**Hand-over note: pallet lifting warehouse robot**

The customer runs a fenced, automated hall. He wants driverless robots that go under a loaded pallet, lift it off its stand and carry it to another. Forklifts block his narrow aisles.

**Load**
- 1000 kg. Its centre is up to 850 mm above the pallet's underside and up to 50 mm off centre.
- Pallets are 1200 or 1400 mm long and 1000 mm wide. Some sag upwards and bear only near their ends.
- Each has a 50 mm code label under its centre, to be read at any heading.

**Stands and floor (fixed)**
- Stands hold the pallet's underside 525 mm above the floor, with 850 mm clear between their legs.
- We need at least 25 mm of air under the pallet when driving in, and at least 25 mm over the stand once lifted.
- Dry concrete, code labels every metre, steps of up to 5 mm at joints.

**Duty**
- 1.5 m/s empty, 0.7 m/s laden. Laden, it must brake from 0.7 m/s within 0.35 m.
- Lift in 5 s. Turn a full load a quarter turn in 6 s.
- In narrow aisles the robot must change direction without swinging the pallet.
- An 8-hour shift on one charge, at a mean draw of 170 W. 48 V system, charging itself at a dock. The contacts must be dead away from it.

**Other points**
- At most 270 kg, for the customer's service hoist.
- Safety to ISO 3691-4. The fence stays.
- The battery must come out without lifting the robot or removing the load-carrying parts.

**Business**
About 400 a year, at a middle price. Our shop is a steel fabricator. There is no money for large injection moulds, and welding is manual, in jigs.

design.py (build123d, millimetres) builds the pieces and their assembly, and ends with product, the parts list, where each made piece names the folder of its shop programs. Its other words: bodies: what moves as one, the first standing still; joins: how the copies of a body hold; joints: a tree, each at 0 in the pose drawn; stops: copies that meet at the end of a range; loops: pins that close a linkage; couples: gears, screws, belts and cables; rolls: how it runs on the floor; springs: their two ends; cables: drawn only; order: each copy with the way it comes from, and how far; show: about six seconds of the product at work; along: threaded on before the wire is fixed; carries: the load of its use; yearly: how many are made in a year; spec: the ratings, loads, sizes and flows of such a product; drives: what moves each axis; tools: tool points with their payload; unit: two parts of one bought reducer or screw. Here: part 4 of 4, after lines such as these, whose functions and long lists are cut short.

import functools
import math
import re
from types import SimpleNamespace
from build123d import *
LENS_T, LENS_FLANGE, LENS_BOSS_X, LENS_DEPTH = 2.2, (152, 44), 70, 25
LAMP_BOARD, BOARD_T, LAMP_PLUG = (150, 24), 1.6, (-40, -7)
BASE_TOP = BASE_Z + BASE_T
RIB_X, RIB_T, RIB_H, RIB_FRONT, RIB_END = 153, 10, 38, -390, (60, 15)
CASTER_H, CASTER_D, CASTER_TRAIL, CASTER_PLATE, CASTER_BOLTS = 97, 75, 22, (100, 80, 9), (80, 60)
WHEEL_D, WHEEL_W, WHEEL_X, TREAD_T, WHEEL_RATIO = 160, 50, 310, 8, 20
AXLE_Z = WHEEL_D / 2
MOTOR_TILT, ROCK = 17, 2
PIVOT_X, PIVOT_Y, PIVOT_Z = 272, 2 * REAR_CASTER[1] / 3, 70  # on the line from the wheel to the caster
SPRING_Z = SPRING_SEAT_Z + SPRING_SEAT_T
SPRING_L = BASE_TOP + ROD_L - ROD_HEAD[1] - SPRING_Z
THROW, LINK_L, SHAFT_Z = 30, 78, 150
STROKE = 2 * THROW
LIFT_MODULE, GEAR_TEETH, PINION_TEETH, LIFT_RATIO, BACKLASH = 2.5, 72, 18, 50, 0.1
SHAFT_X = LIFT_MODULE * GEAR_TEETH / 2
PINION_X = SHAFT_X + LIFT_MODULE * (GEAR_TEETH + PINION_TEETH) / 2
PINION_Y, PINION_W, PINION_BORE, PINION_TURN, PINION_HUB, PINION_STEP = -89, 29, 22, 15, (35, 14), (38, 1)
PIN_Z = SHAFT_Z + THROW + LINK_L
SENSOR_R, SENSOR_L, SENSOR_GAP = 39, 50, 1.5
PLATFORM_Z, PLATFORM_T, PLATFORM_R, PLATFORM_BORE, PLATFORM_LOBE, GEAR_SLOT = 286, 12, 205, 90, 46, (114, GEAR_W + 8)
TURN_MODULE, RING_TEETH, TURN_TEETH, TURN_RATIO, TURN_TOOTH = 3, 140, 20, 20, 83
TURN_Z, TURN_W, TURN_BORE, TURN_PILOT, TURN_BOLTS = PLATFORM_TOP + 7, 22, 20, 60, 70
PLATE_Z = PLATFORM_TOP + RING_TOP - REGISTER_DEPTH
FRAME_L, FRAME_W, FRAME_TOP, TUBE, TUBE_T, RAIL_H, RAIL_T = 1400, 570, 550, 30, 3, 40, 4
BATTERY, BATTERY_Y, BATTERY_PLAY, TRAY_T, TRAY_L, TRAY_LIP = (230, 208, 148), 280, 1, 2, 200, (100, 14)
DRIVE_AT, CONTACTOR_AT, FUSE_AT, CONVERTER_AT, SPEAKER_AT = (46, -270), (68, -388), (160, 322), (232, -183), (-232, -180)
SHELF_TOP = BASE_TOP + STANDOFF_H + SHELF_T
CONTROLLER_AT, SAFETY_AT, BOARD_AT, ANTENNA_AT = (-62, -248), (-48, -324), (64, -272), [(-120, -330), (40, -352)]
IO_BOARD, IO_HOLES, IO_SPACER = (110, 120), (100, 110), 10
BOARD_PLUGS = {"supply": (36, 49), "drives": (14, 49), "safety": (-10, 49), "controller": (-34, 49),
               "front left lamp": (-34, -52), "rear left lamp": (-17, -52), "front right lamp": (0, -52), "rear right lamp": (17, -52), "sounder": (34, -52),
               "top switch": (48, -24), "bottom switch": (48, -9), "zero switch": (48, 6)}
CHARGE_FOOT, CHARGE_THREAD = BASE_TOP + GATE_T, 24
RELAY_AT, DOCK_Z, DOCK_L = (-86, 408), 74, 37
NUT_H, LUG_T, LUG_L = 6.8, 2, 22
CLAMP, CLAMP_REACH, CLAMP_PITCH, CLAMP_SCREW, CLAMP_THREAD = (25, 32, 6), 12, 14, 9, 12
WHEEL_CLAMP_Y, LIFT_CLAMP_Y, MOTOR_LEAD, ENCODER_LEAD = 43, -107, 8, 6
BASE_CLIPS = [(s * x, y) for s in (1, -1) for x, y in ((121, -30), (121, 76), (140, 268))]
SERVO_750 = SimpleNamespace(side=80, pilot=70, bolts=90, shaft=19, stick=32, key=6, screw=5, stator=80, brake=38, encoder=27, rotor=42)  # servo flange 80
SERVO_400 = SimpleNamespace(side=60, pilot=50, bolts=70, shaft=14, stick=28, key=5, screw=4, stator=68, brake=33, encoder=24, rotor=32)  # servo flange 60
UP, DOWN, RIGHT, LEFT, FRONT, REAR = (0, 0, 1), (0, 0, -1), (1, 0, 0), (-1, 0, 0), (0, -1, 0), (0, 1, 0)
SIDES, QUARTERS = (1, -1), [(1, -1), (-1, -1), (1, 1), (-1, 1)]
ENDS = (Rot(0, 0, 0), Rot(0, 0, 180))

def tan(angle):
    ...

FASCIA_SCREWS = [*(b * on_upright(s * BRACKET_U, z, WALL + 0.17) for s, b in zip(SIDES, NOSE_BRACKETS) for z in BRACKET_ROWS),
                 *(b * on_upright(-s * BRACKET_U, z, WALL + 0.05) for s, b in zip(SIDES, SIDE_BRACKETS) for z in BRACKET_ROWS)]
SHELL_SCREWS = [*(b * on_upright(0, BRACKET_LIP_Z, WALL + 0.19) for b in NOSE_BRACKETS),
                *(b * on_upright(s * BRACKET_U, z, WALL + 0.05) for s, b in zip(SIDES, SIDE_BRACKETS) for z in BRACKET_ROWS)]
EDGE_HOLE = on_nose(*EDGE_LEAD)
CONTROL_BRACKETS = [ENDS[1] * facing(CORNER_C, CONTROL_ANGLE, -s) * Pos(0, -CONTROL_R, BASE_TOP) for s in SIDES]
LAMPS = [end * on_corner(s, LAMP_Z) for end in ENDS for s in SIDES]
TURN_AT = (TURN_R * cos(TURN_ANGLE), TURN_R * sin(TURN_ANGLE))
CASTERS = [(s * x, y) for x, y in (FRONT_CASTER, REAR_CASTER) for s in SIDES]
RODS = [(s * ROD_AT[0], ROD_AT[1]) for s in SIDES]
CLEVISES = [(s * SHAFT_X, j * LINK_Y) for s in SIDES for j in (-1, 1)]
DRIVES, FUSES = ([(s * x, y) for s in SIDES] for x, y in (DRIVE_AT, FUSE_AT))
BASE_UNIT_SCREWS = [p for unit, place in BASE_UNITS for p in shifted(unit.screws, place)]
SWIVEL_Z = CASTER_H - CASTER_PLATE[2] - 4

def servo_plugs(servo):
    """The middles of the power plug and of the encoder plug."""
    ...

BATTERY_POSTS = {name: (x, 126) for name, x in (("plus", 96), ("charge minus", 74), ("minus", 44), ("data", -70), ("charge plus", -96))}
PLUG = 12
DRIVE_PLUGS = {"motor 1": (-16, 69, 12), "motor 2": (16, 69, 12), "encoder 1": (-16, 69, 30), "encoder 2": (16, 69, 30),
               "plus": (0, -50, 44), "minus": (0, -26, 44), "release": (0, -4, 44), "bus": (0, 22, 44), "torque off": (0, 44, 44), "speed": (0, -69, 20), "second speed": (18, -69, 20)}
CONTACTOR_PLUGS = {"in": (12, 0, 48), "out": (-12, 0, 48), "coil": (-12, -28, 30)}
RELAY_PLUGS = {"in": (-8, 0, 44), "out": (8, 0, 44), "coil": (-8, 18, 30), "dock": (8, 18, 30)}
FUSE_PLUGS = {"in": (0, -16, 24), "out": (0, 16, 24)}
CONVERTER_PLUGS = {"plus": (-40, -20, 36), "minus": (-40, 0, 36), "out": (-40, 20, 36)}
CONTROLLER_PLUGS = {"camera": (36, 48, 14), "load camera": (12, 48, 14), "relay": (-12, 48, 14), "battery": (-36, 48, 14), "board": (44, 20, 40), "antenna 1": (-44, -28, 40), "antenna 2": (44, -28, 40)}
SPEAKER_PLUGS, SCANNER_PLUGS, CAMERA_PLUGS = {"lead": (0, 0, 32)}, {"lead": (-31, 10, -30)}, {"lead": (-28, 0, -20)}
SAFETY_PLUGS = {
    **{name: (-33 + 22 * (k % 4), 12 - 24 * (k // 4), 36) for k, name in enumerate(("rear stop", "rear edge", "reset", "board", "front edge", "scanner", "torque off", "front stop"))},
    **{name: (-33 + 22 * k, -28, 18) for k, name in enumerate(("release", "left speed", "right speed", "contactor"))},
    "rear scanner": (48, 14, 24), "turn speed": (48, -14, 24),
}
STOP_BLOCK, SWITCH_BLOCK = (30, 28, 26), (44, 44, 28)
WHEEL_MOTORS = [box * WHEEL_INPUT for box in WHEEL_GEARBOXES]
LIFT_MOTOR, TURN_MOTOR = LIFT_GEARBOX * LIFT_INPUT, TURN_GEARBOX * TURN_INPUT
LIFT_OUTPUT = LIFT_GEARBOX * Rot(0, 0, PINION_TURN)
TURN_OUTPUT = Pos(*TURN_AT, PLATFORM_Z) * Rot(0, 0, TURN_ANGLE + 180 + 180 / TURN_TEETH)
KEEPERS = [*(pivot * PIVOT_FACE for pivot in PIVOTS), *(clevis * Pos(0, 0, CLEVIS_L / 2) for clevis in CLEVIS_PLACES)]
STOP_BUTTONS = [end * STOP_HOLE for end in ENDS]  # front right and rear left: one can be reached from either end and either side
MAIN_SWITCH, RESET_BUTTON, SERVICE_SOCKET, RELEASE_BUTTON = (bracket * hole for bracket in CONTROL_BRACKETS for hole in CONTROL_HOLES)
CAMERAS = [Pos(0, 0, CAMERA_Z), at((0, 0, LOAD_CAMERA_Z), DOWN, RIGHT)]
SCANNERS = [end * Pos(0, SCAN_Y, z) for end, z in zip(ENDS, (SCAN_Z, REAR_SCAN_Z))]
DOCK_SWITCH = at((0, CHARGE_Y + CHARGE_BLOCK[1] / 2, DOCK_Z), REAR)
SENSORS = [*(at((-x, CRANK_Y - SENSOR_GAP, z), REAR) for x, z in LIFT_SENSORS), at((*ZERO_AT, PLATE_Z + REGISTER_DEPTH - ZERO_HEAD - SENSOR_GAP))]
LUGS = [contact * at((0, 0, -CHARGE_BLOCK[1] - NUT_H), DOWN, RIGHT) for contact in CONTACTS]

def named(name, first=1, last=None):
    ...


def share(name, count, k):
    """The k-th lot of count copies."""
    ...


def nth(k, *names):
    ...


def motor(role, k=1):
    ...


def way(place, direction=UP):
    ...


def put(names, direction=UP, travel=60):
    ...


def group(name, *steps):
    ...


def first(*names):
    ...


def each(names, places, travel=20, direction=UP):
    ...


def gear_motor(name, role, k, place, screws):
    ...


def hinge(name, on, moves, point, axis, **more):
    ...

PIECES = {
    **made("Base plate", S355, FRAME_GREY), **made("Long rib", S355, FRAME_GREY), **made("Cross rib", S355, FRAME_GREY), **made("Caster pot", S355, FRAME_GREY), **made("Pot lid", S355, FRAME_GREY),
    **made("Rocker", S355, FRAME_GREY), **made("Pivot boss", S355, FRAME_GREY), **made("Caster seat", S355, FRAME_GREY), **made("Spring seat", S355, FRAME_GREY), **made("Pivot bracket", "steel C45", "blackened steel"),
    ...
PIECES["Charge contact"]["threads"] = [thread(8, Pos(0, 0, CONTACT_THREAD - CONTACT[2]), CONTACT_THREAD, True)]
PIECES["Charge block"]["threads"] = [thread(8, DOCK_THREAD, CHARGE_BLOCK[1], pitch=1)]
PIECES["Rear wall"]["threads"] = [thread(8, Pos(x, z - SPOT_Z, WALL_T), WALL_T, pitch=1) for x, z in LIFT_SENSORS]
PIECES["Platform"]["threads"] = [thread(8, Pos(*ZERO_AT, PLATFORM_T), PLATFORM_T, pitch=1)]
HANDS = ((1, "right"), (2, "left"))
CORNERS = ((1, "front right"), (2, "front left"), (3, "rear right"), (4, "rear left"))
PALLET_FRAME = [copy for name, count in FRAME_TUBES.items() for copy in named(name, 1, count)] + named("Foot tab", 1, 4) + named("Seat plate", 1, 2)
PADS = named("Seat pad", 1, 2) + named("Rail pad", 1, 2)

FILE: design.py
BODIES = {
    "chassis": ["Base plate-1"],
    **{f"{hand} carrier": nth(k, "Rocker", "Pivot boss", "Caster seat", "Spring seat", "Wheel gearbox") + motor("Wheel", k)[:3] + share("Pivot bush", 2, k) + share("Wheel gearbox screw", 4, k)
       + share("Motor screw", 4, k) + nth(k + 2, "Caster plate") + share("Caster screw", 4, k + 2) for k, hand in HANDS},
    **{f"{hand} wheel": nth(k, "Wheel disc", "Tyre", "Wheel gearbox output") + share("Wheel screw", 8, k) for k, hand in HANDS},
    **{f"{hand} rotor": nth(k, "Wheel motor rotor", "Wheel gearbox input") for k, hand in HANDS},
    **{f"{corner} fork": nth(k, "Caster fork") for k, corner in CORNERS},
    **{f"{corner} caster": nth(k, "Caster wheel") for k, corner in CORNERS},
    **{f"{hand} crankshaft": nth(k, "Lift shaft", "Lift gear", "Gear key", "Gear set screw")
       + [copy for name in ("Shaft bearing inner ring", "Crank spacer", "Crank key", "Crank", "Crank set screw", "Crank washer", "Crank screw", "Crank pin", "Crank pin screw") for copy in share(name, 2, k)] for k, hand in HANDS},
    "lift pinion": nth(1, "Lift pinion", "Lift gearbox output", "Lift pinion key", "Pinion bearing inner ring", "End washer", "Lift pinion screw"),
    "lift rotor": nth(1, "Lift motor rotor", "Lift gearbox input"),
    **{f"link {k}": nth(k, "Link") + share("Link bush", 2, k) for k in range(1, 5)},
    "platform": nth(1, "Platform", "Turn gearbox", "Slewing inner ring") + motor("Turn")[:3] + nth(3, "Proximity switch", "Switch nut") + named("Ring dowel", 1, 4) + named("Guide post", 1, 2) + named("Guide post screw", 1, 2) + named("Clevis screw", 1, 8)
    + named("Guide socket", 1, 2) + named("Slewing ring screw", 1, 8) + named("Pin keeper", 3, 6) + named("Keeper screw", 5, 12) + [copy for name in ("Clevis", "Clevis pin", "Guide socket screw", "Turn gearbox screw", "Turn motor screw") for copy in named(name, 1, 4)],
    "turn pinion": nth(1, "Turn pinion", "Turn gearbox output", "Turn pinion key", "Turn pinion screw") + ["End washer-2"],
    "turn rotor": nth(1, "Turn motor rotor", "Turn gearbox input"),
    "turntable": nth(1, "Turning plate", "Slewing gear ring", "Gear guard", "Zero mark screw", "Camera window") + named("Window screw", 1, 4) + named("Turning plate screw", 1, 8) + named("Frame screw", 1, 8) + PALLET_FRAME + PADS,
}

# Base, rockers, turning plate and pallet frame are MAG welded in jigs
FRAME_WELDS = [
    *((f"Frame post-{k}", f"Foot bar-{2 - k % 2}") for k in range(1, 5)), *((f"Foot tab-{k}", f"Foot bar-{2 - k % 2}") for k in range(1, 5)),
    *((f"Frame post-{k}", f"Outer rail-{(k + 1) // 2}") for k in range(1, 5)),
    *((f"Foot tie-{k}", other) for k in (1, 2) for other in named("Foot bar", 1, 2) + share("Frame post", 2, k)),
    *((f"End bar-{k}", rail) for k in (1, 2) for rail in ("Outer rail-1", "Outer rail-2", f"Middle rail-{k}")), *((f"Middle rail-{k}", "Sight ring-1") for k in (1, 2)),
    *((f"Cross tie-{k}", rail) for k in range(1, 9) for rail in (f"Middle rail-{2 if 3 <= k <= 6 else 1}", f"Outer rail-{2 if k < 5 else 1}")),
    *((f"Brace-{k}", other) for k, post, rail in ((1, 3, 2), (2, 1, 1), (3, 2, 1), (4, 4, 2)) for other in (f"Frame post-{post}", f"Outer rail-{rail}")),
    *((f"Seat plate-{k}", rail) for k in (1, 2) for rail in ("Outer rail-1", "Outer rail-2", f"Middle rail-{k}")),
]
JOINS = [
    *([copy, "Base plate-1", "weld"] for copy in named("Long rib", 1, 2) + named("Cross rib") + named("Caster pot", 1, 2)),
    *([f"Long rib-{k}", "Cross rib-1", "weld"] for k in (1, 2)),
    *([f"{a}-{k}", f"{b}-{k}", "weld"] for k in (1, 2) for a, b in (("Pot lid", "Caster pot"), ("Pivot boss", "Rocker"), ("Caster seat", "Rocker"), ("Spring seat", "Rocker"))),
    ["Gear guard-1", "Turning plate-1", "weld"],
    *([a, b, "weld"] for a, b in FRAME_WELDS),
    *([f"{a}-{k}", f"{b}-{k}", how] for k in (1, 2) for a, b, how in (
        ("Tyre", "Wheel disc", "overmould"), ("Seat pad", "Seat plate", "glue"), ("Rail pad", "Outer rail", "glue"),
        ("Guide bush", "Guide block", "press"), ("Guide post", "Guide socket", "press"))),
    *([bush, f"Pivot boss-{k}", "press"] for k in (1, 2) for bush in share("Pivot bush", 2, k)),
    ["Pinion bearing inner ring-1", "Lift pinion-1", "press"],
    *([f"{name} dowel-{k}", "Base plate-1", "press"] for name in ("Wall", "Pivot") for k in range(1, 5)),
    *([f"Shaft bearing inner ring-{k}", f"Lift shaft-{(k + 1) // 2}", "press"] for k in range(1, 5)),
    *([f"Crank pin-{k}", f"Crank-{k}", "press"] for k in range(1, 5)),
    *([f"Link bush-{k}", f"Link-{(k + 1) // 2}", "press"] for k in range(1, 9)),
    *([f"Lamp lens-{k}", "Front fascia-1" if k < 3 else "Rear fascia-1", "glue"] for k in range(1, 5)),
    *([f"Buffer ring-{k}", "Base plate-1", "glue"] for k in (1, 2)),
    *([f"Ring dowel-{k}", "Platform-1", "press"] for k in range(1, 5)),
    ["Battery pad-1", "Cross rib-1", "glue"], ["Safety edge-1", "Front fascia-1", "glue"], ["Safety edge-2", "Rear fascia-1", "glue"],
]

JOINTS = [
    *(hinge(f"{hand} suspension", "chassis", f"{hand} carrier", (s * PIVOT_X, PIVOT_Y, PIVOT_Z), LEFT, range=[-ROCK, ROCK]) for s, (k, hand) in zip(SIDES, HANDS)),
    *(hinge(f"{hand} wheel", f"{hand} carrier", f"{hand} wheel", (s * WHEEL_X, 0, AXLE_Z), RIGHT) for s, (k, hand) in zip(SIDES, HANDS)),
    *(hinge(f"{hand} rotor", f"{hand} carrier", f"{hand} rotor", place.position, way(place)) for place, (k, hand) in zip(WHEEL_MOTORS, HANDS)),
    *(hinge(f"{corner} swivel", on, f"{corner} fork", (x, y, SWIVEL_Z), UP) for (x, y), (k, corner), on in zip(CASTERS, CORNERS, ("chassis", "chassis", "right carrier", "left carrier"))),
    *(hinge(f"{corner} caster", f"{corner} fork", f"{corner} caster", (x, y + CASTER_TRAIL, CASTER_D / 2), RIGHT) for (x, y), (k, corner) in zip(CASTERS, CORNERS)),
    hinge("lift crank", "chassis", "right crankshaft", (SHAFT_X, 0, SHAFT_Z), FRONT, range=[-180, 0]),  # from dead centre to dead centre; beyond them the cranks pass freely, so there is no stop
    hinge("left crank", "chassis", "left crankshaft", (-SHAFT_X, 0, SHAFT_Z), FRONT),
    hinge("lift pinion", "chassis", "lift pinion", (PINION_X, PINION_Y, SHAFT_Z), FRONT),
    hinge("lift rotor", "chassis", "lift rotor", LIFT_MOTOR.position, FRONT),
    *(hinge(f"link {k}", f"{'right' if x > 0 else 'left'} crankshaft", f"link {k}", (x, y, SHAFT_Z + THROW), FRONT) for k, (x, y) in enumerate(CLEVISES, 1)),
    {"name": "lift", "type": "slide", "on": "chassis", "moves": "platform", "at": [0, 0, PLATFORM_Z], "axis": list(UP), "range": [-STROKE, 0]},
    hinge("turntable", "platform", "turntable", (0, 0, PLATE_Z), UP),
    hinge("turn pinion", "platform", "turn pinion", (*TURN_AT, TURN_Z), UP),
    hinge("turn rotor", "platform", "turn rotor", TURN_MOTOR.position, way(TURN_MOTOR)),
]


def caster(k):
    return [put(nth(k, "Caster plate", "Caster fork", "Caster wheel"), DOWN, 90), put(share("Caster screw", 4, k), DOWN, 90)]


def pinned(pin, k):
    """A pin goes in with the k-th keeper in its slot, which stops it on the cheek."""
    out = way(KEEPERS[k - 1])
    return [group(f"pin {k}", first(pin), put(f"Pin keeper-{k}", UP, 30)), put(f"@pin {k}", out, 100), put(share("Keeper screw", 2, k), out, 20)]


def drive_unit(k, hand):
    out, inward = (RIGHT, LEFT) if k == 1 else (LEFT, RIGHT)
    outer_bush, inner_bush = share("Pivot bush", 2, k)
    return [
        gear_motor(f"{hand} gear motor", "Wheel", k, WHEEL_MOTORS[k - 1], share("Motor screw", 4, k)),
        group(f"{hand} wheel", first(f"Wheel disc-{k}"), {"put": [f"Tyre-{k}"], "in_place": "poured"}),
        group(f"{hand} rocker", first(f"Rocker-{k}"), put(f"Pivot boss-{k}", out), put(nth(k, "Caster seat", "Spring seat"), DOWN)),
        group(f"{hand} drive", first(f"@{hand} rocker"), put(outer_bush, out), put(inner_bush, inward), put(f"@{hand} gear motor", inward, 160),
              put(share("Wheel gearbox screw", 4, k), out), put(f"@{hand} wheel", out, 80), put(share("Wheel screw", 8, k), out), *caster(k + 2)),
        put(f"@{hand} drive", UP, 220), *pinned(f"Pivot pin-{k}", k),
        put(f"Spring-{k}", UP, 70), put(f"Guide rod-{k}", UP, 100), put(f"Guide rod screw-{k}", UP, 110),
    ]


def crankshaft(k, hand):
    front, rear = 2 * k - 1, 2 * k
    return group(f"{hand} shaft", first(f"Lift shaft-{k}"), put(f"Gear key-{k}", DOWN), put(f"Lift gear-{k}", FRONT, 110), put(f"Gear set screw-{k}", DOWN, 14),
                 put(nth(front, "Shaft bearing inner ring", "Shaft bearing outer ring"), FRONT), put(nth(rear, "Shaft bearing inner ring", "Shaft bearing outer ring"), REAR))


def crank_and_link(k):
    out = FRONT if k % 2 else REAR
    return [
        group(f"crank {k}", first(f"Crank-{k}"), put(f"Crank pin-{k}", REAR if k % 2 else FRONT), put(f"Crank pin screw-{k}", UP, 20)),
        group(f"link {k}", first(f"Link-{k}"), put(share("Link bush", 2, k), REAR, 30)),
        put(f"Crank spacer-{k}", out, 40), put(f"Crank key-{k}", DOWN), put(f"@crank {k}", out, 40), put(f"Crank washer-{k}", out, 20), put(f"Crank screw-{k}", out, 30),
        put(f"Crank set screw-{k}", DOWN), put(f"@link {k}", out, 40),
    ]


def control_panel(k, fronts, backs):
    """The bodies are held behind the bracket, and the heads go into them from outside."""
    return [put(f"Control bracket-{k}"), put(share("Control bracket screw", 2, k), UP, 100), put(nth(1, *backs)), put(nth(1, *fronts), way(CONTROL_BRACKETS[k - 1], FRONT), 40)]


def fascia(k, name):
    out, lamps = (FRONT, REAR)[k - 1], (2 * k - 1, 2 * k)
    steps = [first(f"{name}-1"), put(f"Safety edge-{k}", out, 300)]
    for n in lamps:
        inward = way(LAMPS[n - 1], DOWN)
        steps += [put(f"Lamp lens-{n}", inward, 40), put(f"Lamp board-{n}", inward, 20), put(share("Lamp screw", 2, n), inward, 15)]
    steps += [put(f"Emergency stop button-{k}", way(STOP_BUTTONS[k - 1]), 30), put(f"Stop contact block-{k}", way(STOP_BUTTONS[k - 1], DOWN), 30)]
    return [group(name, *steps), put(f"@{name}", out, 320), *each(share("Fascia screw", 8, k), [ENDS[k - 1] * p for p in FASCIA_SCREWS])]


# The gears are greased as they go in. The harness is laid into its clips and plugged into the drives before lift and electronics tray go on
ORDER = [
    first("Base plate-1"), put("Cross rib-1"), put(named("Long rib", 1, 2)), put(named("Caster pot", 1, 2)), put(named("Pot lid", 1, 2)),
    *caster(1), *caster(2), put(named("Wall dowel", 1, 4) + named("Pivot dowel", 1, 4)), put(named("Pivot bracket", 1, 2)), put(named("Base screw", 1, 8), DOWN),
    put(named("Buffer ring", 1, 2)), put("Battery pad-1", REAR), put(named("Cable clamp", 1, 3)), put(named("Cable clamp screw", 1, 6)),
    put(named("Harness clip", 1, len(BASE_CLIPS))), put(named("Clip screw", 1, len(BASE_CLIPS))),
    put(named("Servo drive", 1, 2) + nth(1, "Contactor", "Converter", "Speaker", "Main fuse", "Charge fuse"), UP, 80), put(named("Unit screw", 1, len(BASE_UNIT_SCREWS)), UP, 80),
    put(named("Pan standoff", 1, 2), UP, 20), put("Gear pan-1"), put(named("Pan screw", 1, 2)),
    gear_motor("lift gear motor", "Lift", 1, LIFT_MOTOR, share("Motor screw", 4, 3)),
    *(crankshaft(k, hand) for k, hand in HANDS),
    group("lift pinion", first("Lift pinion-1"), put(nth(1, "Pinion bearing inner ring", "Pinion bearing outer ring"), REAR)),
    group("floor camera", first("Camera bracket-1"), put("Floor code camera-1", DOWN), put(named("Camera screw", 1, 2))),
    group("load camera", first("Camera bracket-2"), put("Load camera-1"), put(named("Camera screw", 3, 4), DOWN)),
    group("rear wall", first("Rear wall-1"), put(named("Proximity switch", 1, 2), FRONT, 30), put(named("Switch nut", 1, 2), FRONT, 30),
          put("@floor camera", FRONT), put("@load camera", FRONT), put(named("Camera bracket screw", 1, 4), FRONT)),
    group("lift", first("Front wall-1"), put("@lift gear motor", FRONT, 90), put("Lift gearbox screw-1", REAR), put("Lift pinion key-1", way(LIFT_OUTPUT, RIGHT), 5),
          put("@right shaft", REAR, 100), put("@left shaft", REAR, 100), put("@lift pinion", REAR), put("End washer-1", REAR), put("Lift pinion screw-1", REAR),
          put("Pinion housing-1", REAR), put(named("Pinion housing screw", 1, 3), REAR), put("@rear wall", REAR, 200),
          *(step for k in range(1, 5) for step in crank_and_link(k)),
          put("Guide block-1", FRONT), put(share("Guide block screw", 4, 1), FRONT), put("Guide block-2", REAR), put(share("Guide block screw", 4, 2), REAR), put(named("Guide bush", 1, 2), UP, 80)),
    *(step for k, hand in HANDS for step in drive_unit(k, hand)),
    put("@lift", UP, 180), put(named("Wall screw", 1, 6), DOWN),
    group("scanner", first("Scanner bracket-1"), put("Laser scanner-1", FRONT), put(named("Scanner screw", 1, 2), REAR)), put("@scanner"), put(named("Scanner bracket screw", 1, 2), UP, 14),
    # The tray is wired on the bench, and lifts off the drives as one piece after four screws
    group("electronics", first("Electronics tray-1"), put(nth(1, "Vehicle controller", "Safety controller"), UP, 40), put(named("Controller screw", 1, 4)),
          put(named("Board standoff", 1, 4)), put("Distribution board-1"), put(named("Board screw", 1, 4)), put(named("Antenna", 1, 2))),
    put(named("Tray standoff", 1, 4), UP, 20), put("@electronics", UP, 100), put(named("Tray screw", 1, 4)),
    put("Battery tray-1"), put("Battery strap-1"), put(named("Battery screw", 1, 4)),
    *control_panel(1, ("Main switch", "Reset button"), ("Main switch body", "Reset contact block")),
    *control_panel(2, ("Service socket", "Brake release button"), ("Service socket body", "Brake release contact block")),
    put(named("Cover bracket", 1, 8)), put(named("Cover bracket screw", 1, 16)),
    gear_motor("turn gear motor", "Turn", 1, TURN_MOTOR, named("Turn motor screw", 1, 4)),
    *(group(f"guide {k}", first(f"Guide socket-{k}"), put(f"Guide post-{k}", UP, 170)) for k in (1, 2)),
    group("platform", first("Platform-1"), put(named("Clevis", 1, 4), DOWN), put(named("Clevis screw", 1, 8)), put("@guide 1", DOWN), put("@guide 2", DOWN), put(named("Guide post screw", 1, 2) + named("Guide socket screw", 1, 4)),
          put("@turn gear motor", DOWN), put(named("Turn gearbox screw", 1, 4)), put("Turn pinion key-1", way(TURN_OUTPUT, RIGHT), 5), put("Turn pinion-1"), put("End washer-2"), put("Turn pinion screw-1"),
          put("Proximity switch-3"), put("Switch nut-3"), put(named("Ring dowel", 1, 4))),
    # The guides' screws are tightened with the posts in their bushes, which sets them in line
    put("@platform", UP, 200), *(step for k in range(1, 5) for step in pinned(f"Clevis pin-{k}", k + 2)),
    put(nth(1, "Slewing inner ring", "Slewing gear ring")), put(named("Slewing ring screw", 1, 8)),
    group("turning plate", first("Turning plate-1"), put("Gear guard-1", DOWN, 100), put("Zero mark screw-1", DOWN)),
    # The zero switch's gap is set with a feeler through the plate's opening, before the window closes it
    put("@turning plate", UP, 120), put(named("Turning plate screw", 1, 8)), put("Camera window-1"), put(named("Window screw", 1, 4)),
    group("pallet frame", first("Sight ring-1"), put(named("Middle rail", 1, 2)), put(named("Cross tie", 1, 8)), put(named("End bar", 1, 2)), put(named("Outer rail", 1, 2)), put(named("Frame post", 1, 4), DOWN), put(named("Foot bar", 1, 2), DOWN),
          put(named("Foot tie", 1, 2), DOWN), put(named("Brace", 1, 4), DOWN), put(named("Foot tab", 1, 4), DOWN), put(named("Seat plate", 1, 2)), put(PADS)),
    put("@pallet frame"), put(named("Frame screw", 1, 8)),
    group("rear scanner", first("Scanner plate-1"), put("Laser scanner-2"), put(named("Scanner screw", 3, 4), DOWN)),
    group("battery gate", first("Charge block-1"), put("Dock switch-1", FRONT, 40), put("Switch nut-4", FRONT), put(named("Charge contact", 1, 2), REAR),
          put(named("Contact nut", 1, 2), FRONT), put(named("Cable lug", 1, 2), FRONT), put(named("Contact nut", 3, 4), FRONT), put("Battery gate-1", DOWN), put(named("Charge block screw", 1, 2), DOWN),
          put("Charge relay-1"), put(named("Relay screw", 1, 2)), put("@rear scanner"), put(named("Scanner plate screw", 1, 2))),
    # The battery goes in and out between the rear cover brackets; with the rear fascia and the gate off it passes under the shell too
    put("Battery-1", REAR, 300), put("@battery gate", REAR, 80), put(named("Gate screw", 1, 2)),
    # The covers go on and come off from the ends, at any height of the lift, and leave wheels, rockers, fuse and boards open
    put("Shell-1", FRONT, 480), put("Shell-2", REAR, 480), *each(named("Shell screw", 1, 2 * len(SHELL_SCREWS)), [end * p for end in ENDS for p in SHELL_SCREWS]),
    *fascia(1, "Front fascia"), *fascia(2, "Rear fascia"),
]

BEND = 3.5  # radius, in diameters


def plugs_of(unit_name, table, origin):
    return {f"{unit_name} {name}": [Vector(origin) + point] for name, point in table.items()}


def stub(place, *points):
    return [(place * Pos(point)).position for point in points]


def motor_plugs(servo, place):
    return [(place * Pos(point)).position for point in servo_plugs(servo)]


PLUG_ENDS = {
    **plugs_of("right drive", DRIVE_PLUGS, (*DRIVES[0], BASE_TOP)), **plugs_of("left drive", DRIVE_PLUGS, (*DRIVES[1], BASE_TOP)),
    **plugs_of("contactor", CONTACTOR_PLUGS, (*CONTACTOR_AT, BASE_TOP)), **plugs_of("fuse", FUSE_PLUGS, (*FUSES[0], BASE_TOP)),
    **plugs_of("charge fuse", FUSE_PLUGS, (*FUSES[1], BASE_TOP)), **plugs_of("relay", RELAY_PLUGS, (*RELAY_AT, CHARGE_FOOT)), "dock switch": stub(DOCK_SWITCH, (0, 0, PLUG / 2 - DOCK_L)),
    **plugs_of("converter", CONVERTER_PLUGS, (*CONVERTER_AT, BASE_TOP)), **plugs_of("sounder", SPEAKER_PLUGS, (*SPEAKER_AT, BASE_TOP)),
    **plugs_of("controller", CONTROLLER_PLUGS, (*CONTROLLER_AT, SHELF_TOP)), **plugs_of("safety", SAFETY_PLUGS, (*SAFETY_AT, SHELF_TOP)),
    **{f"{name} lead": stub(place, SCANNER_PLUGS["lead"]) for name, place in zip(("scanner", "rear scanner"), SCANNERS)},
    **{f"{name} lead": stub(place, CAMERA_PLUGS["lead"]) for name, place in zip(("camera", "load camera"), CAMERAS)},
    **plugs_of("board", BOARD_PLUGS, (*BOARD_AT, SHELF_TOP + IO_SPACER + BOARD_T + 1)),
    **plugs_of("battery", {name: (x, 0, z) for name, (x, z) in BATTERY_POSTS.items()}, (0, BATTERY_Y + (BATTERY[1] + PLUG) / 2, BASE_TOP + TRAY_T)),
    **plugs_of("antenna", dict(enumerate(ANTENNA_AT, 1)), (0, 0, SHELF_TOP)),
    **plugs_of("lift motor", dict(zip(("power", "encoder"), motor_plugs(SERVO_750, LIFT_MOTOR))), (0, 0, -5)),
    **{f"main switch {name}": stub(MAIN_SWITCH, (s * PLUG, (SWITCH_BLOCK[1] - PLUG) / 2, -SWITCH_BLOCK[2] - 5)) for name, s in (("in", 1), ("out", -1))},
    **{f"charge {name}": stub(lug, (LUG_L - PLUG / 2, 0, LUG_T / 2), (LUG_L + 2, 0, LUG_T / 2)) for name, lug in zip(("minus", "plus"), LUGS)},
    **{name: stub(place, (i * (STOP_BLOCK[0] - PLUG) / 2, j * (STOP_BLOCK[1] - PLUG) / 2, -24)) for name, place, i, j in (
        ("reset button", RESET_BUTTON, 0, 1), ("release button", RELEASE_BUTTON, 0, 1), ("release out", RELEASE_BUTTON, 0, -1), ("release in", RELEASE_BUTTON, 1, 0), ("service socket", SERVICE_SOCKET, -1, 0))},
    **{f"{name} switch": stub(sensor, (0, 0, PLUG / 2 - SENSOR_L)) for name, sensor in zip(("top", "bottom"), SENSORS)},
    **{f"{name} lamp": stub(lamp, (*LAMP_PLUG, -LENS_DEPTH - BOARD_T - 1), (*LAMP_PLUG, -LENS_DEPTH - 26)) for name, lamp in zip(("front right", "front left", "rear left", "rear right"), LAMPS)},
    **{f"{name} stop": stub(button, (0, (STOP_BLOCK[1] - PLUG) / 2, -24)) for name, button in zip(("front", "rear"), STOP_BUTTONS)},
    **{f"{name} edge": stub(end * EDGE_HOLE, (0, 0, PLUG / 2), (0, 0, -22)) for name, end in zip(("front", "rear"), ENDS)},
}


LANE = RIB_X - CLAMP_REACH


def through_clamp(s, y, lead):
    """Down through the clamp at y on that side, and forward under it."""
    y, z = (y + CLAMP_PITCH / 2, 48) if lead == MOTOR_LEAD else (y - CLAMP_PITCH / 2, 57)
    return [Vector(s * LANE, y, z), Vector(s * LANE, y - BEND * lead - 2, z)]


def wheel_motor_loops(s, hand, place):
    """Both leads run forward along the motor, then sweep down into the clamp on the long rib, slack for the rocker."""
    power, encoder = motor_plugs(SERVO_750, place)
    along = Vector(way(place))
    across = along.cross(Vector(RIGHT))
    power_end, encoder_end = (through_clamp(s, WHEEL_CLAMP_Y, lead) for lead in (MOTOR_LEAD, ENCODER_LEAD))
    return {f"{hand} motor power": (f"{hand} carrier", [power + along * 4, power + along * 14], [power_end[0] + (0, 28, 62), power_end[0] + (0, 0, 58), *power_end]),
            f"{hand} motor encoder": (f"{hand} carrier", [encoder + across * 4, encoder + across * 32, encoder + across * 32 + along * 90], [encoder_end[0] + (0, 0, 50), *encoder_end])}


def turn_motor_loop(points, lead):
    """The lead passes outside the crank, level with the motor at half stroke, and goes down beside the front wall into its clamp."""
    end = through_clamp(-1, LIFT_CLAMP_Y, lead)
    corner, bend = Vector(3 - RIB_X, end[0].Y, points[-1].Z - THROW), BEND * lead
    return "platform", points, [corner - (0, bend + 2, 0), corner, corner - (0, 0, bend + 8), Vector(-LANE, corner.Y, corner.Z - bend - 26), *end]


# Where a lead leaves a moving body: the body, its points on that body, and its first points on the chassis. Between the two it hangs free.
TURN_POWER, TURN_ENCODER = motor_plugs(SERVO_400, TURN_MOTOR)
LOOPS = {
    **wheel_motor_loops(1, "right", WHEEL_MOTORS[0]), **wheel_motor_loops(-1, "left", WHEEL_MOTORS[1]),
    "turn motor power": turn_motor_loop([TURN_POWER + (1, 4, 0), TURN_POWER + (3.5, 14, 0)], MOTOR_LEAD),
    "turn motor encoder": turn_motor_loop([TURN_ENCODER + (1.5, 0, -4), TURN_ENCODER + (13, 0, -32), TURN_ENCODER + (13, 85, -32)], ENCODER_LEAD),
    "zero switch": ("platform", stub(SENSORS[2], (0, 0, PLUG / 2 - SENSOR_L), (0, 0, -62), (0, -54, -62), (0, -54, -104), (14, -54, -104)), [Vector(39, -183, 201), Vector(42, -183, 201)]),
}


def rounded(body, corners, radius):
    """The points and directions of a cable that is bent round those corners."""
    ways = [(b - a).normalized() for a, b in zip(corners, corners[1:])]
    points = [(corners[0], ways[0])]
    for corner, before, after in zip(corners[1:], ways, ways[1:]):
        reach = radius * tan(before.get_angle(after) / 2)
        points += [(corner - before * reach, before), (corner + after * reach, after)] * (reach > 1)
    points.append((corners[-1], ways[-1]))
    points = points[:1] + [b for a, b in zip(points, points[1:]) if (b[0] - a[0]).dot(b[1]) > 0.5]
    return [[body, [round(v, 1) for v in point], [round(v, 3) for v in direction]] for point, direction in points]


def cable(d, colour, start, moves, end):
    """A cable from plug to plug. Each move names its axes and where it stops on them; without a number it stops level with the end."""
    body, moving, corners = LOOPS[start] if start in LOOPS else (None, [], PLUG_ENDS[start])
    moving, corners, last = list(moving), list(corners), PLUG_ENDS[end][::-1]
    for move in moves.split()[:-1]:
        point = dict(zip("xyz", corners[-1]))
        for axis, stop in re.findall(r"([xyz])(-?\d*)", move):
            point[axis] = int(stop) if stop else getattr(last[0], axis.upper())
        corners.append(Vector(*point.values()))
    corners += last
    for points, tip, inner in ((moving or corners, 0, 1), (corners, -1, -2)):
        points[tip] += (points[inner] - points[tip]).normalized() * (PLUG / 2)
    return {"d": d, "finish": f"{colour} rubber", "through": (rounded(body, moving, BEND * d) if body else []) + rounded("chassis", corners, BEND * d)}


# Rails
#   48 V: battery, 60 A, and 120 A for 10 s > 80 A fuse > main switch > contactor > both drives, on 10 mm2 cores. The wheels draw 38 A at rated power and
#         the turntable 10 A; the lift runs at a standstill. Each drive limits its supply current to 27 A, so with the converter the battery gives 59 A at most.
#   54 V charge: rear contacts, 20 A > charge relay > 30 A fuse > the battery's charge terminals. The vehicle controller feeds the relay's coil through
#         the dock switch, which the dock's magnet closes: off the dock, or with the main switch off, the plus contact is dead.
#   24 V: converter, 8 A, fed after the main switch > distribution board, 7 A fuse > vehicle controller 2 A, safety controller 1 A,
#         drives' logic and brakes 4 A, and 1 A for lamps, sounder, switches and logic. Each controller's cable also carries the CAN bus.
#   5 V: module on the distribution board, 1 A > its microcontroller and CAN transceiver.
# Users, each by the cable that is named for it below
#   Right wheel motor, brake and encoder: right drive, axis 1. Lift motor, brake and encoder: right drive, axis 2.
#   Turn motor, brake and encoder: left drive, axis 1. Left wheel motor, brake and encoder: left drive, axis 2.
#         Each axis gives 30 A, 90 A at the peak; a 750 W motor takes 20 A, 60 A at the peak. The brake's pair runs in the motor's cable.
#         The wheels' peak of 120 N m is for starting: above 0.1 m/s they are held to 55 N m, 0.9 m/s2 with a tonne, and the ramp is 0.3 laden and 0.6 empty.
#   Both stop buttons, both safety edges, both laser scanners and the reset button: inputs of the safety controller. At a stop the drives brake
#         by their motors; at rest, or after 2 s at the latest, it takes their torque off, the spring brakes close, and the contactor drops.
#         After a stop button or an edge only the reset button starts the robot again.
#   The gates' coded message comes by wireless LAN to the vehicle controller, which hands it on unchanged over the CAN bus to the safety controller.
#         If no valid one comes for 0.5 s, the safety controller stops the robot in the same way, until the message returns.
#   The speeds of both wheels and of the turntable go from the drives to the safety controller, which picks the scanners' fields by them. The robot drives
#         forward; it reverses into the dock and turns on the spot at a monitored creep of 0.15 m/s. Each field reaches 300 past the frame's end and the stopping distance.
#         For a turn both fields open to the circle that the frame sweeps. They leave a wedge at each flank, so the frame turns over the floor at a monitored
#         22 deg/s, 0.3 m/s at its corners, and with 110 N m, 146 N there; the turntable runs faster only against the body's spin. The robot works in a fenced zone.
#   The release button latches. It opens the stop circuit and feeds the drives' release inputs, which open the wheels' brakes alone, so that
#         the robot can be pushed. With a dead battery or a blown fuse its 24 V come from a hand-held pack in the service socket.
#   Lift's top and bottom switches and the turntable's zero switch: inputs of the distribution board. Lamps and sounder: its outputs.
#   Floor code camera and load camera (with their supply), battery data, charge relay and both antennas: vehicle controller. There is no fan.
# Clamps hold the leads of the three motors that move. The long runs lie in clips on the base, 48 V on the right, and pass the gears under their pan.
# Each lead to a fascia ends in a plug, and has slack to draw the fascia 150 off. The ties that bundle the runs are not drawn
CABLES = [
    # 48 V rail
    cable(7, "red", "right drive plus", "x", "left drive plus"),
    cable(7, "black", "left drive minus", "x", "right drive minus"),
    cable(7, "black", "battery minus", "z110 x125 z50 y145 x106y95z46 y-112 x109y-121 y-139 y-157z64 y-203 y-221z y x", "right drive minus"),
    cable(7, "red", "main switch out", "y328 x133 z49 y145 x114y95z46 y-112 y-154z89 y-277 y-286z y x", "contactor in"),
    cable(7, "red", "battery plus", "x y z", "fuse in"),
    cable(7, "red", "fuse out", "z y", "main switch in"),
    cable(7, "red", "contactor out", "y-368 xy-340z y", "right drive plus"),
    cable(4, "red", "contactor in", "y-301 y-290z95 y x z", "converter plus"),
    cable(4, "black", "right drive minus", "z106 x147 y x z", "converter minus"),
    # Charge circuit
    cable(5, "red", "battery charge plus", "x y z", "charge fuse in"),
    cable(5, "red", "charge fuse out", "z y375 x-127y x", "relay in"),
    cable(5, "red", "charge plus", "x", "relay out"),
    cable(5, "black", "charge minus", "x54 xy414 z y", "battery charge minus"),
    cable(3, "grey", "dock switch", "y392 x-56 z104 xy z", "relay dock"),
    cable(3, "grey", "relay coil", "x-112 x-147y400 y360 y335z52 y240 x-141y200 y145 x-123y95z50 y-124 y-133z58 y-148 x y-161z71 y-176 z y", "controller relay"),
    # Motors with their brakes
    cable(8, "orange", "turn motor power", "y-148 y-163z56 y x-89 x-74z x", "left drive motor 1"),
    cable(8, "orange", "left motor power", "y15 x-131y-17 y-162 x-75 x-66z x y", "left drive motor 2"),
    cable(8, "orange", "right motor power", "y16 x135y-16 y-162 x75 x66z x y", "right drive motor 1"),
    cable(8, "orange", "lift motor power", "z81 y x112 x81z x", "right drive motor 2"),
    # Encoders
    cable(6, "green", "turn motor encoder", "y-149 y-164z y x", "left drive encoder 1"),
    cable(6, "green", "left motor encoder", "y9 x-132y-18 y-165 x-78 x-63z x y", "left drive encoder 2"),
    cable(6, "green", "right motor encoder", "y10 x136y-18 y-168 x78 x63z x y", "right drive encoder 1"),
    cable(6, "green", "lift motor encoder", "z112 x y z", "right drive encoder 2"),
    cable(4, "green", "right drive speed", "z79 x-67 y-375 z x y", "safety right speed"),
    cable(4, "green", "left drive speed", "y-375 z82 xz94 z y", "safety left speed"),
    cable(4, "green", "left drive second speed", "y-374 x z y", "safety turn speed"),
    # Stop circuit
    cable(4, "yellow", "right drive torque off", "x", "left drive torque off"),
    cable(4, "yellow", "release button", "z133 x-135 y362 z48 y145 x-117y95z45 y-142 y-172z75 y-373 z x y", "safety release"),
    cable(4, "yellow", "rear stop", "z173 x-141 z46 y145 x-123y95z45 y-124 y-133z43 y-154 x-45 z141 x-62y-174 y-190 y-203z164 y-250 xy-275 y-291 y-300z y", "safety rear stop"),
    cable(4, "yellow", "rear edge", "z135 x138 y321 z55 y145 x120y95z51 y-112 y-133z72 y-169 z142 x-38 y-190 y-203z164 y-250 xy-275 y-291 y-300z y", "safety rear edge"),
    cable(4, "yellow", "reset button", "z133 x140 z48 y145 x121y95z45 y-154 x61 z181 y x z", "safety reset"),
    cable(4, "yellow", "safety torque off", "y-375 z112 y-259 xy-247 y z", "left drive torque off"),
    cable(4, "yellow", "safety contactor", "y-387 x z106 yz86 z", "contactor coil"),
    cable(4, "yellow", "scanner lead", "z x y", "safety scanner"),
    cable(4, "yellow", "rear scanner lead", "x126 y350 z57 y145 x126y95z56 y-112 x131y-133z72 y-169 z x y", "safety rear scanner"),
    cable(4, "yellow", "front edge", "y-398 x-190 z95 x z y", "safety front edge"),
    cable(4, "yellow", "front stop", "z190 y x z", "safety front stop"),
    # Brake release
    cable(4, "grey", "left drive release", "x", "right drive release"),
    cable(4, "grey", "release out", "z47 x-129 y145 x-111y95z44 y-154 z y x", "left drive release"),
    cable(4, "grey", "service socket", "x", "release in"),
    # 24 V rail, CAN bus and switches
    cable(5, "grey", "right drive bus", "x", "left drive bus"),

    cable(3, "grey", "top switch", "y52 x-123 z54 y-109 y-118z63 y-166 z172 x y z", "board top switch"),
    cable(3, "grey", "bottom switch", "y30 x-127 z54 y-119 x47 z156 y x z", "board bottom switch"),
    cable(3, "grey", "zero switch", "x88 y z173 xz149 z", "board zero switch"),
    cable(5, "grey", "converter out", "z92 x153z131 z166 y x z", "board supply"),
    cable(5, "grey", "board controller", "z x3 x-6y x", "controller board"),
    cable(5, "grey", "board safety", "z175 y x15 x0z x", "safety board"),
    cable(5, "grey", "board drives", "z161 y-176 z y-217 x75y-226 y x", "right drive bus"),
    # Lamps and sounder
    cable(4, "white", "rear left lamp", "z186 x-135 y294 z54 y145 x-117y95z51 y-109 y-130z72 y-169 z163 y x z", "board rear left lamp"),
    cable(4, "white", "rear right lamp", "z186 y303 x143 z52 y145 x125y95z49 y-151 z97 y-175z121 z167 x y z", "board rear right lamp"),
    cable(4, "white", "front right lamp", "z95 x z160 y z", "board front right lamp"),
    cable(4, "white", "front left lamp", "z115 y-378 z85 x-94 z158 y x z", "board front left lamp"),
    cable(4, "white", "sounder lead", "z90 x-128y-174 z176 y-225 x y z", "board sounder"),
    # Data and radio
    cable(5, "blue", "load camera lead", "z185 x-55y48z140 z110 x-68z80 z49 x-105 y-155 x z y", "controller load camera"),
    cable(5, "blue", "camera lead", "x-61 z43 x-105 y-136 x y-174 z y", "controller camera"),
    cable(4, "blue", "battery data", "z104 x-129 z53 y145 x-111y95z50 y-109 y-124z65 y-139 xy-152 y-176 z y", "controller battery"),
    cable(3, "black", "antenna 1", "z106 x-130y-380 z182 x y z", "controller antenna 1"),
    cable(3, "black", "antenna 2", "z106 y-379 z186 x y z", "controller antenna 2"),
]

WHEEL_TORQUE, LIFT_TORQUE, TURN_TORQUE = 2.39 * WHEEL_RATIO * 0.85, 2.39 * LIFT_RATIO * GEAR_TEETH / PINION_TEETH * 0.9, 1.27 * TURN_RATIO * RING_TEETH / TURN_TEETH * 0.88
PAYLOAD_KG = 1000

product = {
    "name": "Pallet lifting warehouse robot",
    "yearly": 400,
    "pieces": PIECES,
    "bodies": BODIES,
    "joins": JOINS,
    "joints": JOINTS,
    "stops": [stop for k, hand in HANDS for stop in (
        {"joint": f"{hand} suspension", "at": ROCK, "between": nth(k, "Spring seat", "Guide rod")},
        {"joint": f"{hand} suspension", "at": -ROCK, "between": nth(k, "Spring seat", "Buffer ring")})],
    "springs": [{"copy": f"Spring-{k}", "from": ["chassis", [x, y, SPRING_Z + SPRING_L]], "to": [f"{hand} carrier", [x, y, SPRING_Z]]} for (k, hand), (x, y) in zip(HANDS, RODS)],
    "loops": [{"between": [f"link {k}", "platform"], "at": [x, y, PIN_Z], "axis": list(FRONT)} for k, (x, y) in enumerate(CLEVISES, 1)],
    "couples": [
        *({"follows": f"{hand} rotor", "drive": f"{hand} wheel", "ratio": s * WHEEL_RATIO, "between": nth(k, "Wheel gearbox input", "Wheel gearbox output"), "unit": True} for s, (k, hand) in zip(SIDES, HANDS)),
        {"follows": "left crank", "drive": "lift crank", "ratio": -1, "between": ["Lift gear-2", "Lift gear-1"]},
        {"follows": "lift pinion", "drive": "lift crank", "ratio": -GEAR_TEETH / PINION_TEETH, "between": ["Lift pinion-1", "Lift gear-1"]},
        {"follows": "lift rotor", "drive": "lift pinion", "ratio": LIFT_RATIO, "between": nth(1, "Lift gearbox input", "Lift gearbox output"), "unit": True},
        {"follows": "turn pinion", "drive": "turntable", "ratio": -RING_TEETH / TURN_TEETH, "between": nth(1, "Turn pinion", "Slewing gear ring")},
        {"follows": "turn rotor", "drive": "turn pinion", "ratio": TURN_RATIO, "between": nth(1, "Turn gearbox input", "Turn gearbox output"), "unit": True},
    ],
    # The wheels' top speed is the motors' 4000 rpm limit. The peaks are the current limits set in the drives, below what the motors give
    "drives": [
        *({"joint": f"{hand} wheel", "by": nth(k, "Wheel motor stator", "Wheel motor rotor"), "rated": round(WHEEL_TORQUE, 1), "peak": 120, "speed": 1200, "brake": True} for k, hand in HANDS),
        {"joint": "lift crank", "by": nth(1, "Lift motor stator", "Lift motor rotor"), "rated": round(LIFT_TORQUE), "peak": 700, "speed": 45, "brake": True},
        {"joint": "turntable", "by": nth(1, "Turn motor stator", "Turn motor rotor"), "rated": round(TURN_TORQUE), "peak": 400, "speed": 120, "brake": True},  # over the floor, a quarter turn with a tonne takes 5 s
    ],
    "tools": [{"on": "Sight ring-1", "at": [0, 0, FRAME_TOP], "payload_kg": PAYLOAD_KG}],  # the load rests on the pads, and its centre lies about 850 higher
    "carries": [{"on": PADS, "newtons": round(PAYLOAD_KG * 9.81)}],
    "rolls": {"along": list(FRONT), "wheels": [[f"{hand} wheel", f"Tyre-{k}"] for k, hand in HANDS] + [[f"{corner} caster", f"Caster wheel-{k}"] for k, corner in CORNERS]},
    "cables": CABLES,
    "order": ORDER,
    "show": [
        {"move": {"roll": 600}, "light": True, "seconds": 1.3},
        {"move": {"turntable": 90}, "seconds": 1.5},
        {"move": {"lift crank": -180}, "seconds": 1.3},
        {"move": {"roll": 1200}, "seconds": 1.2},
        {"move": {"lift crank": 0}, "seconds": 1.2},
    ],
    "spec": {"grams": 235000, "volts": 48, "watts": 170, "run_hours": 8},  # the watts are the mean over a shift
}
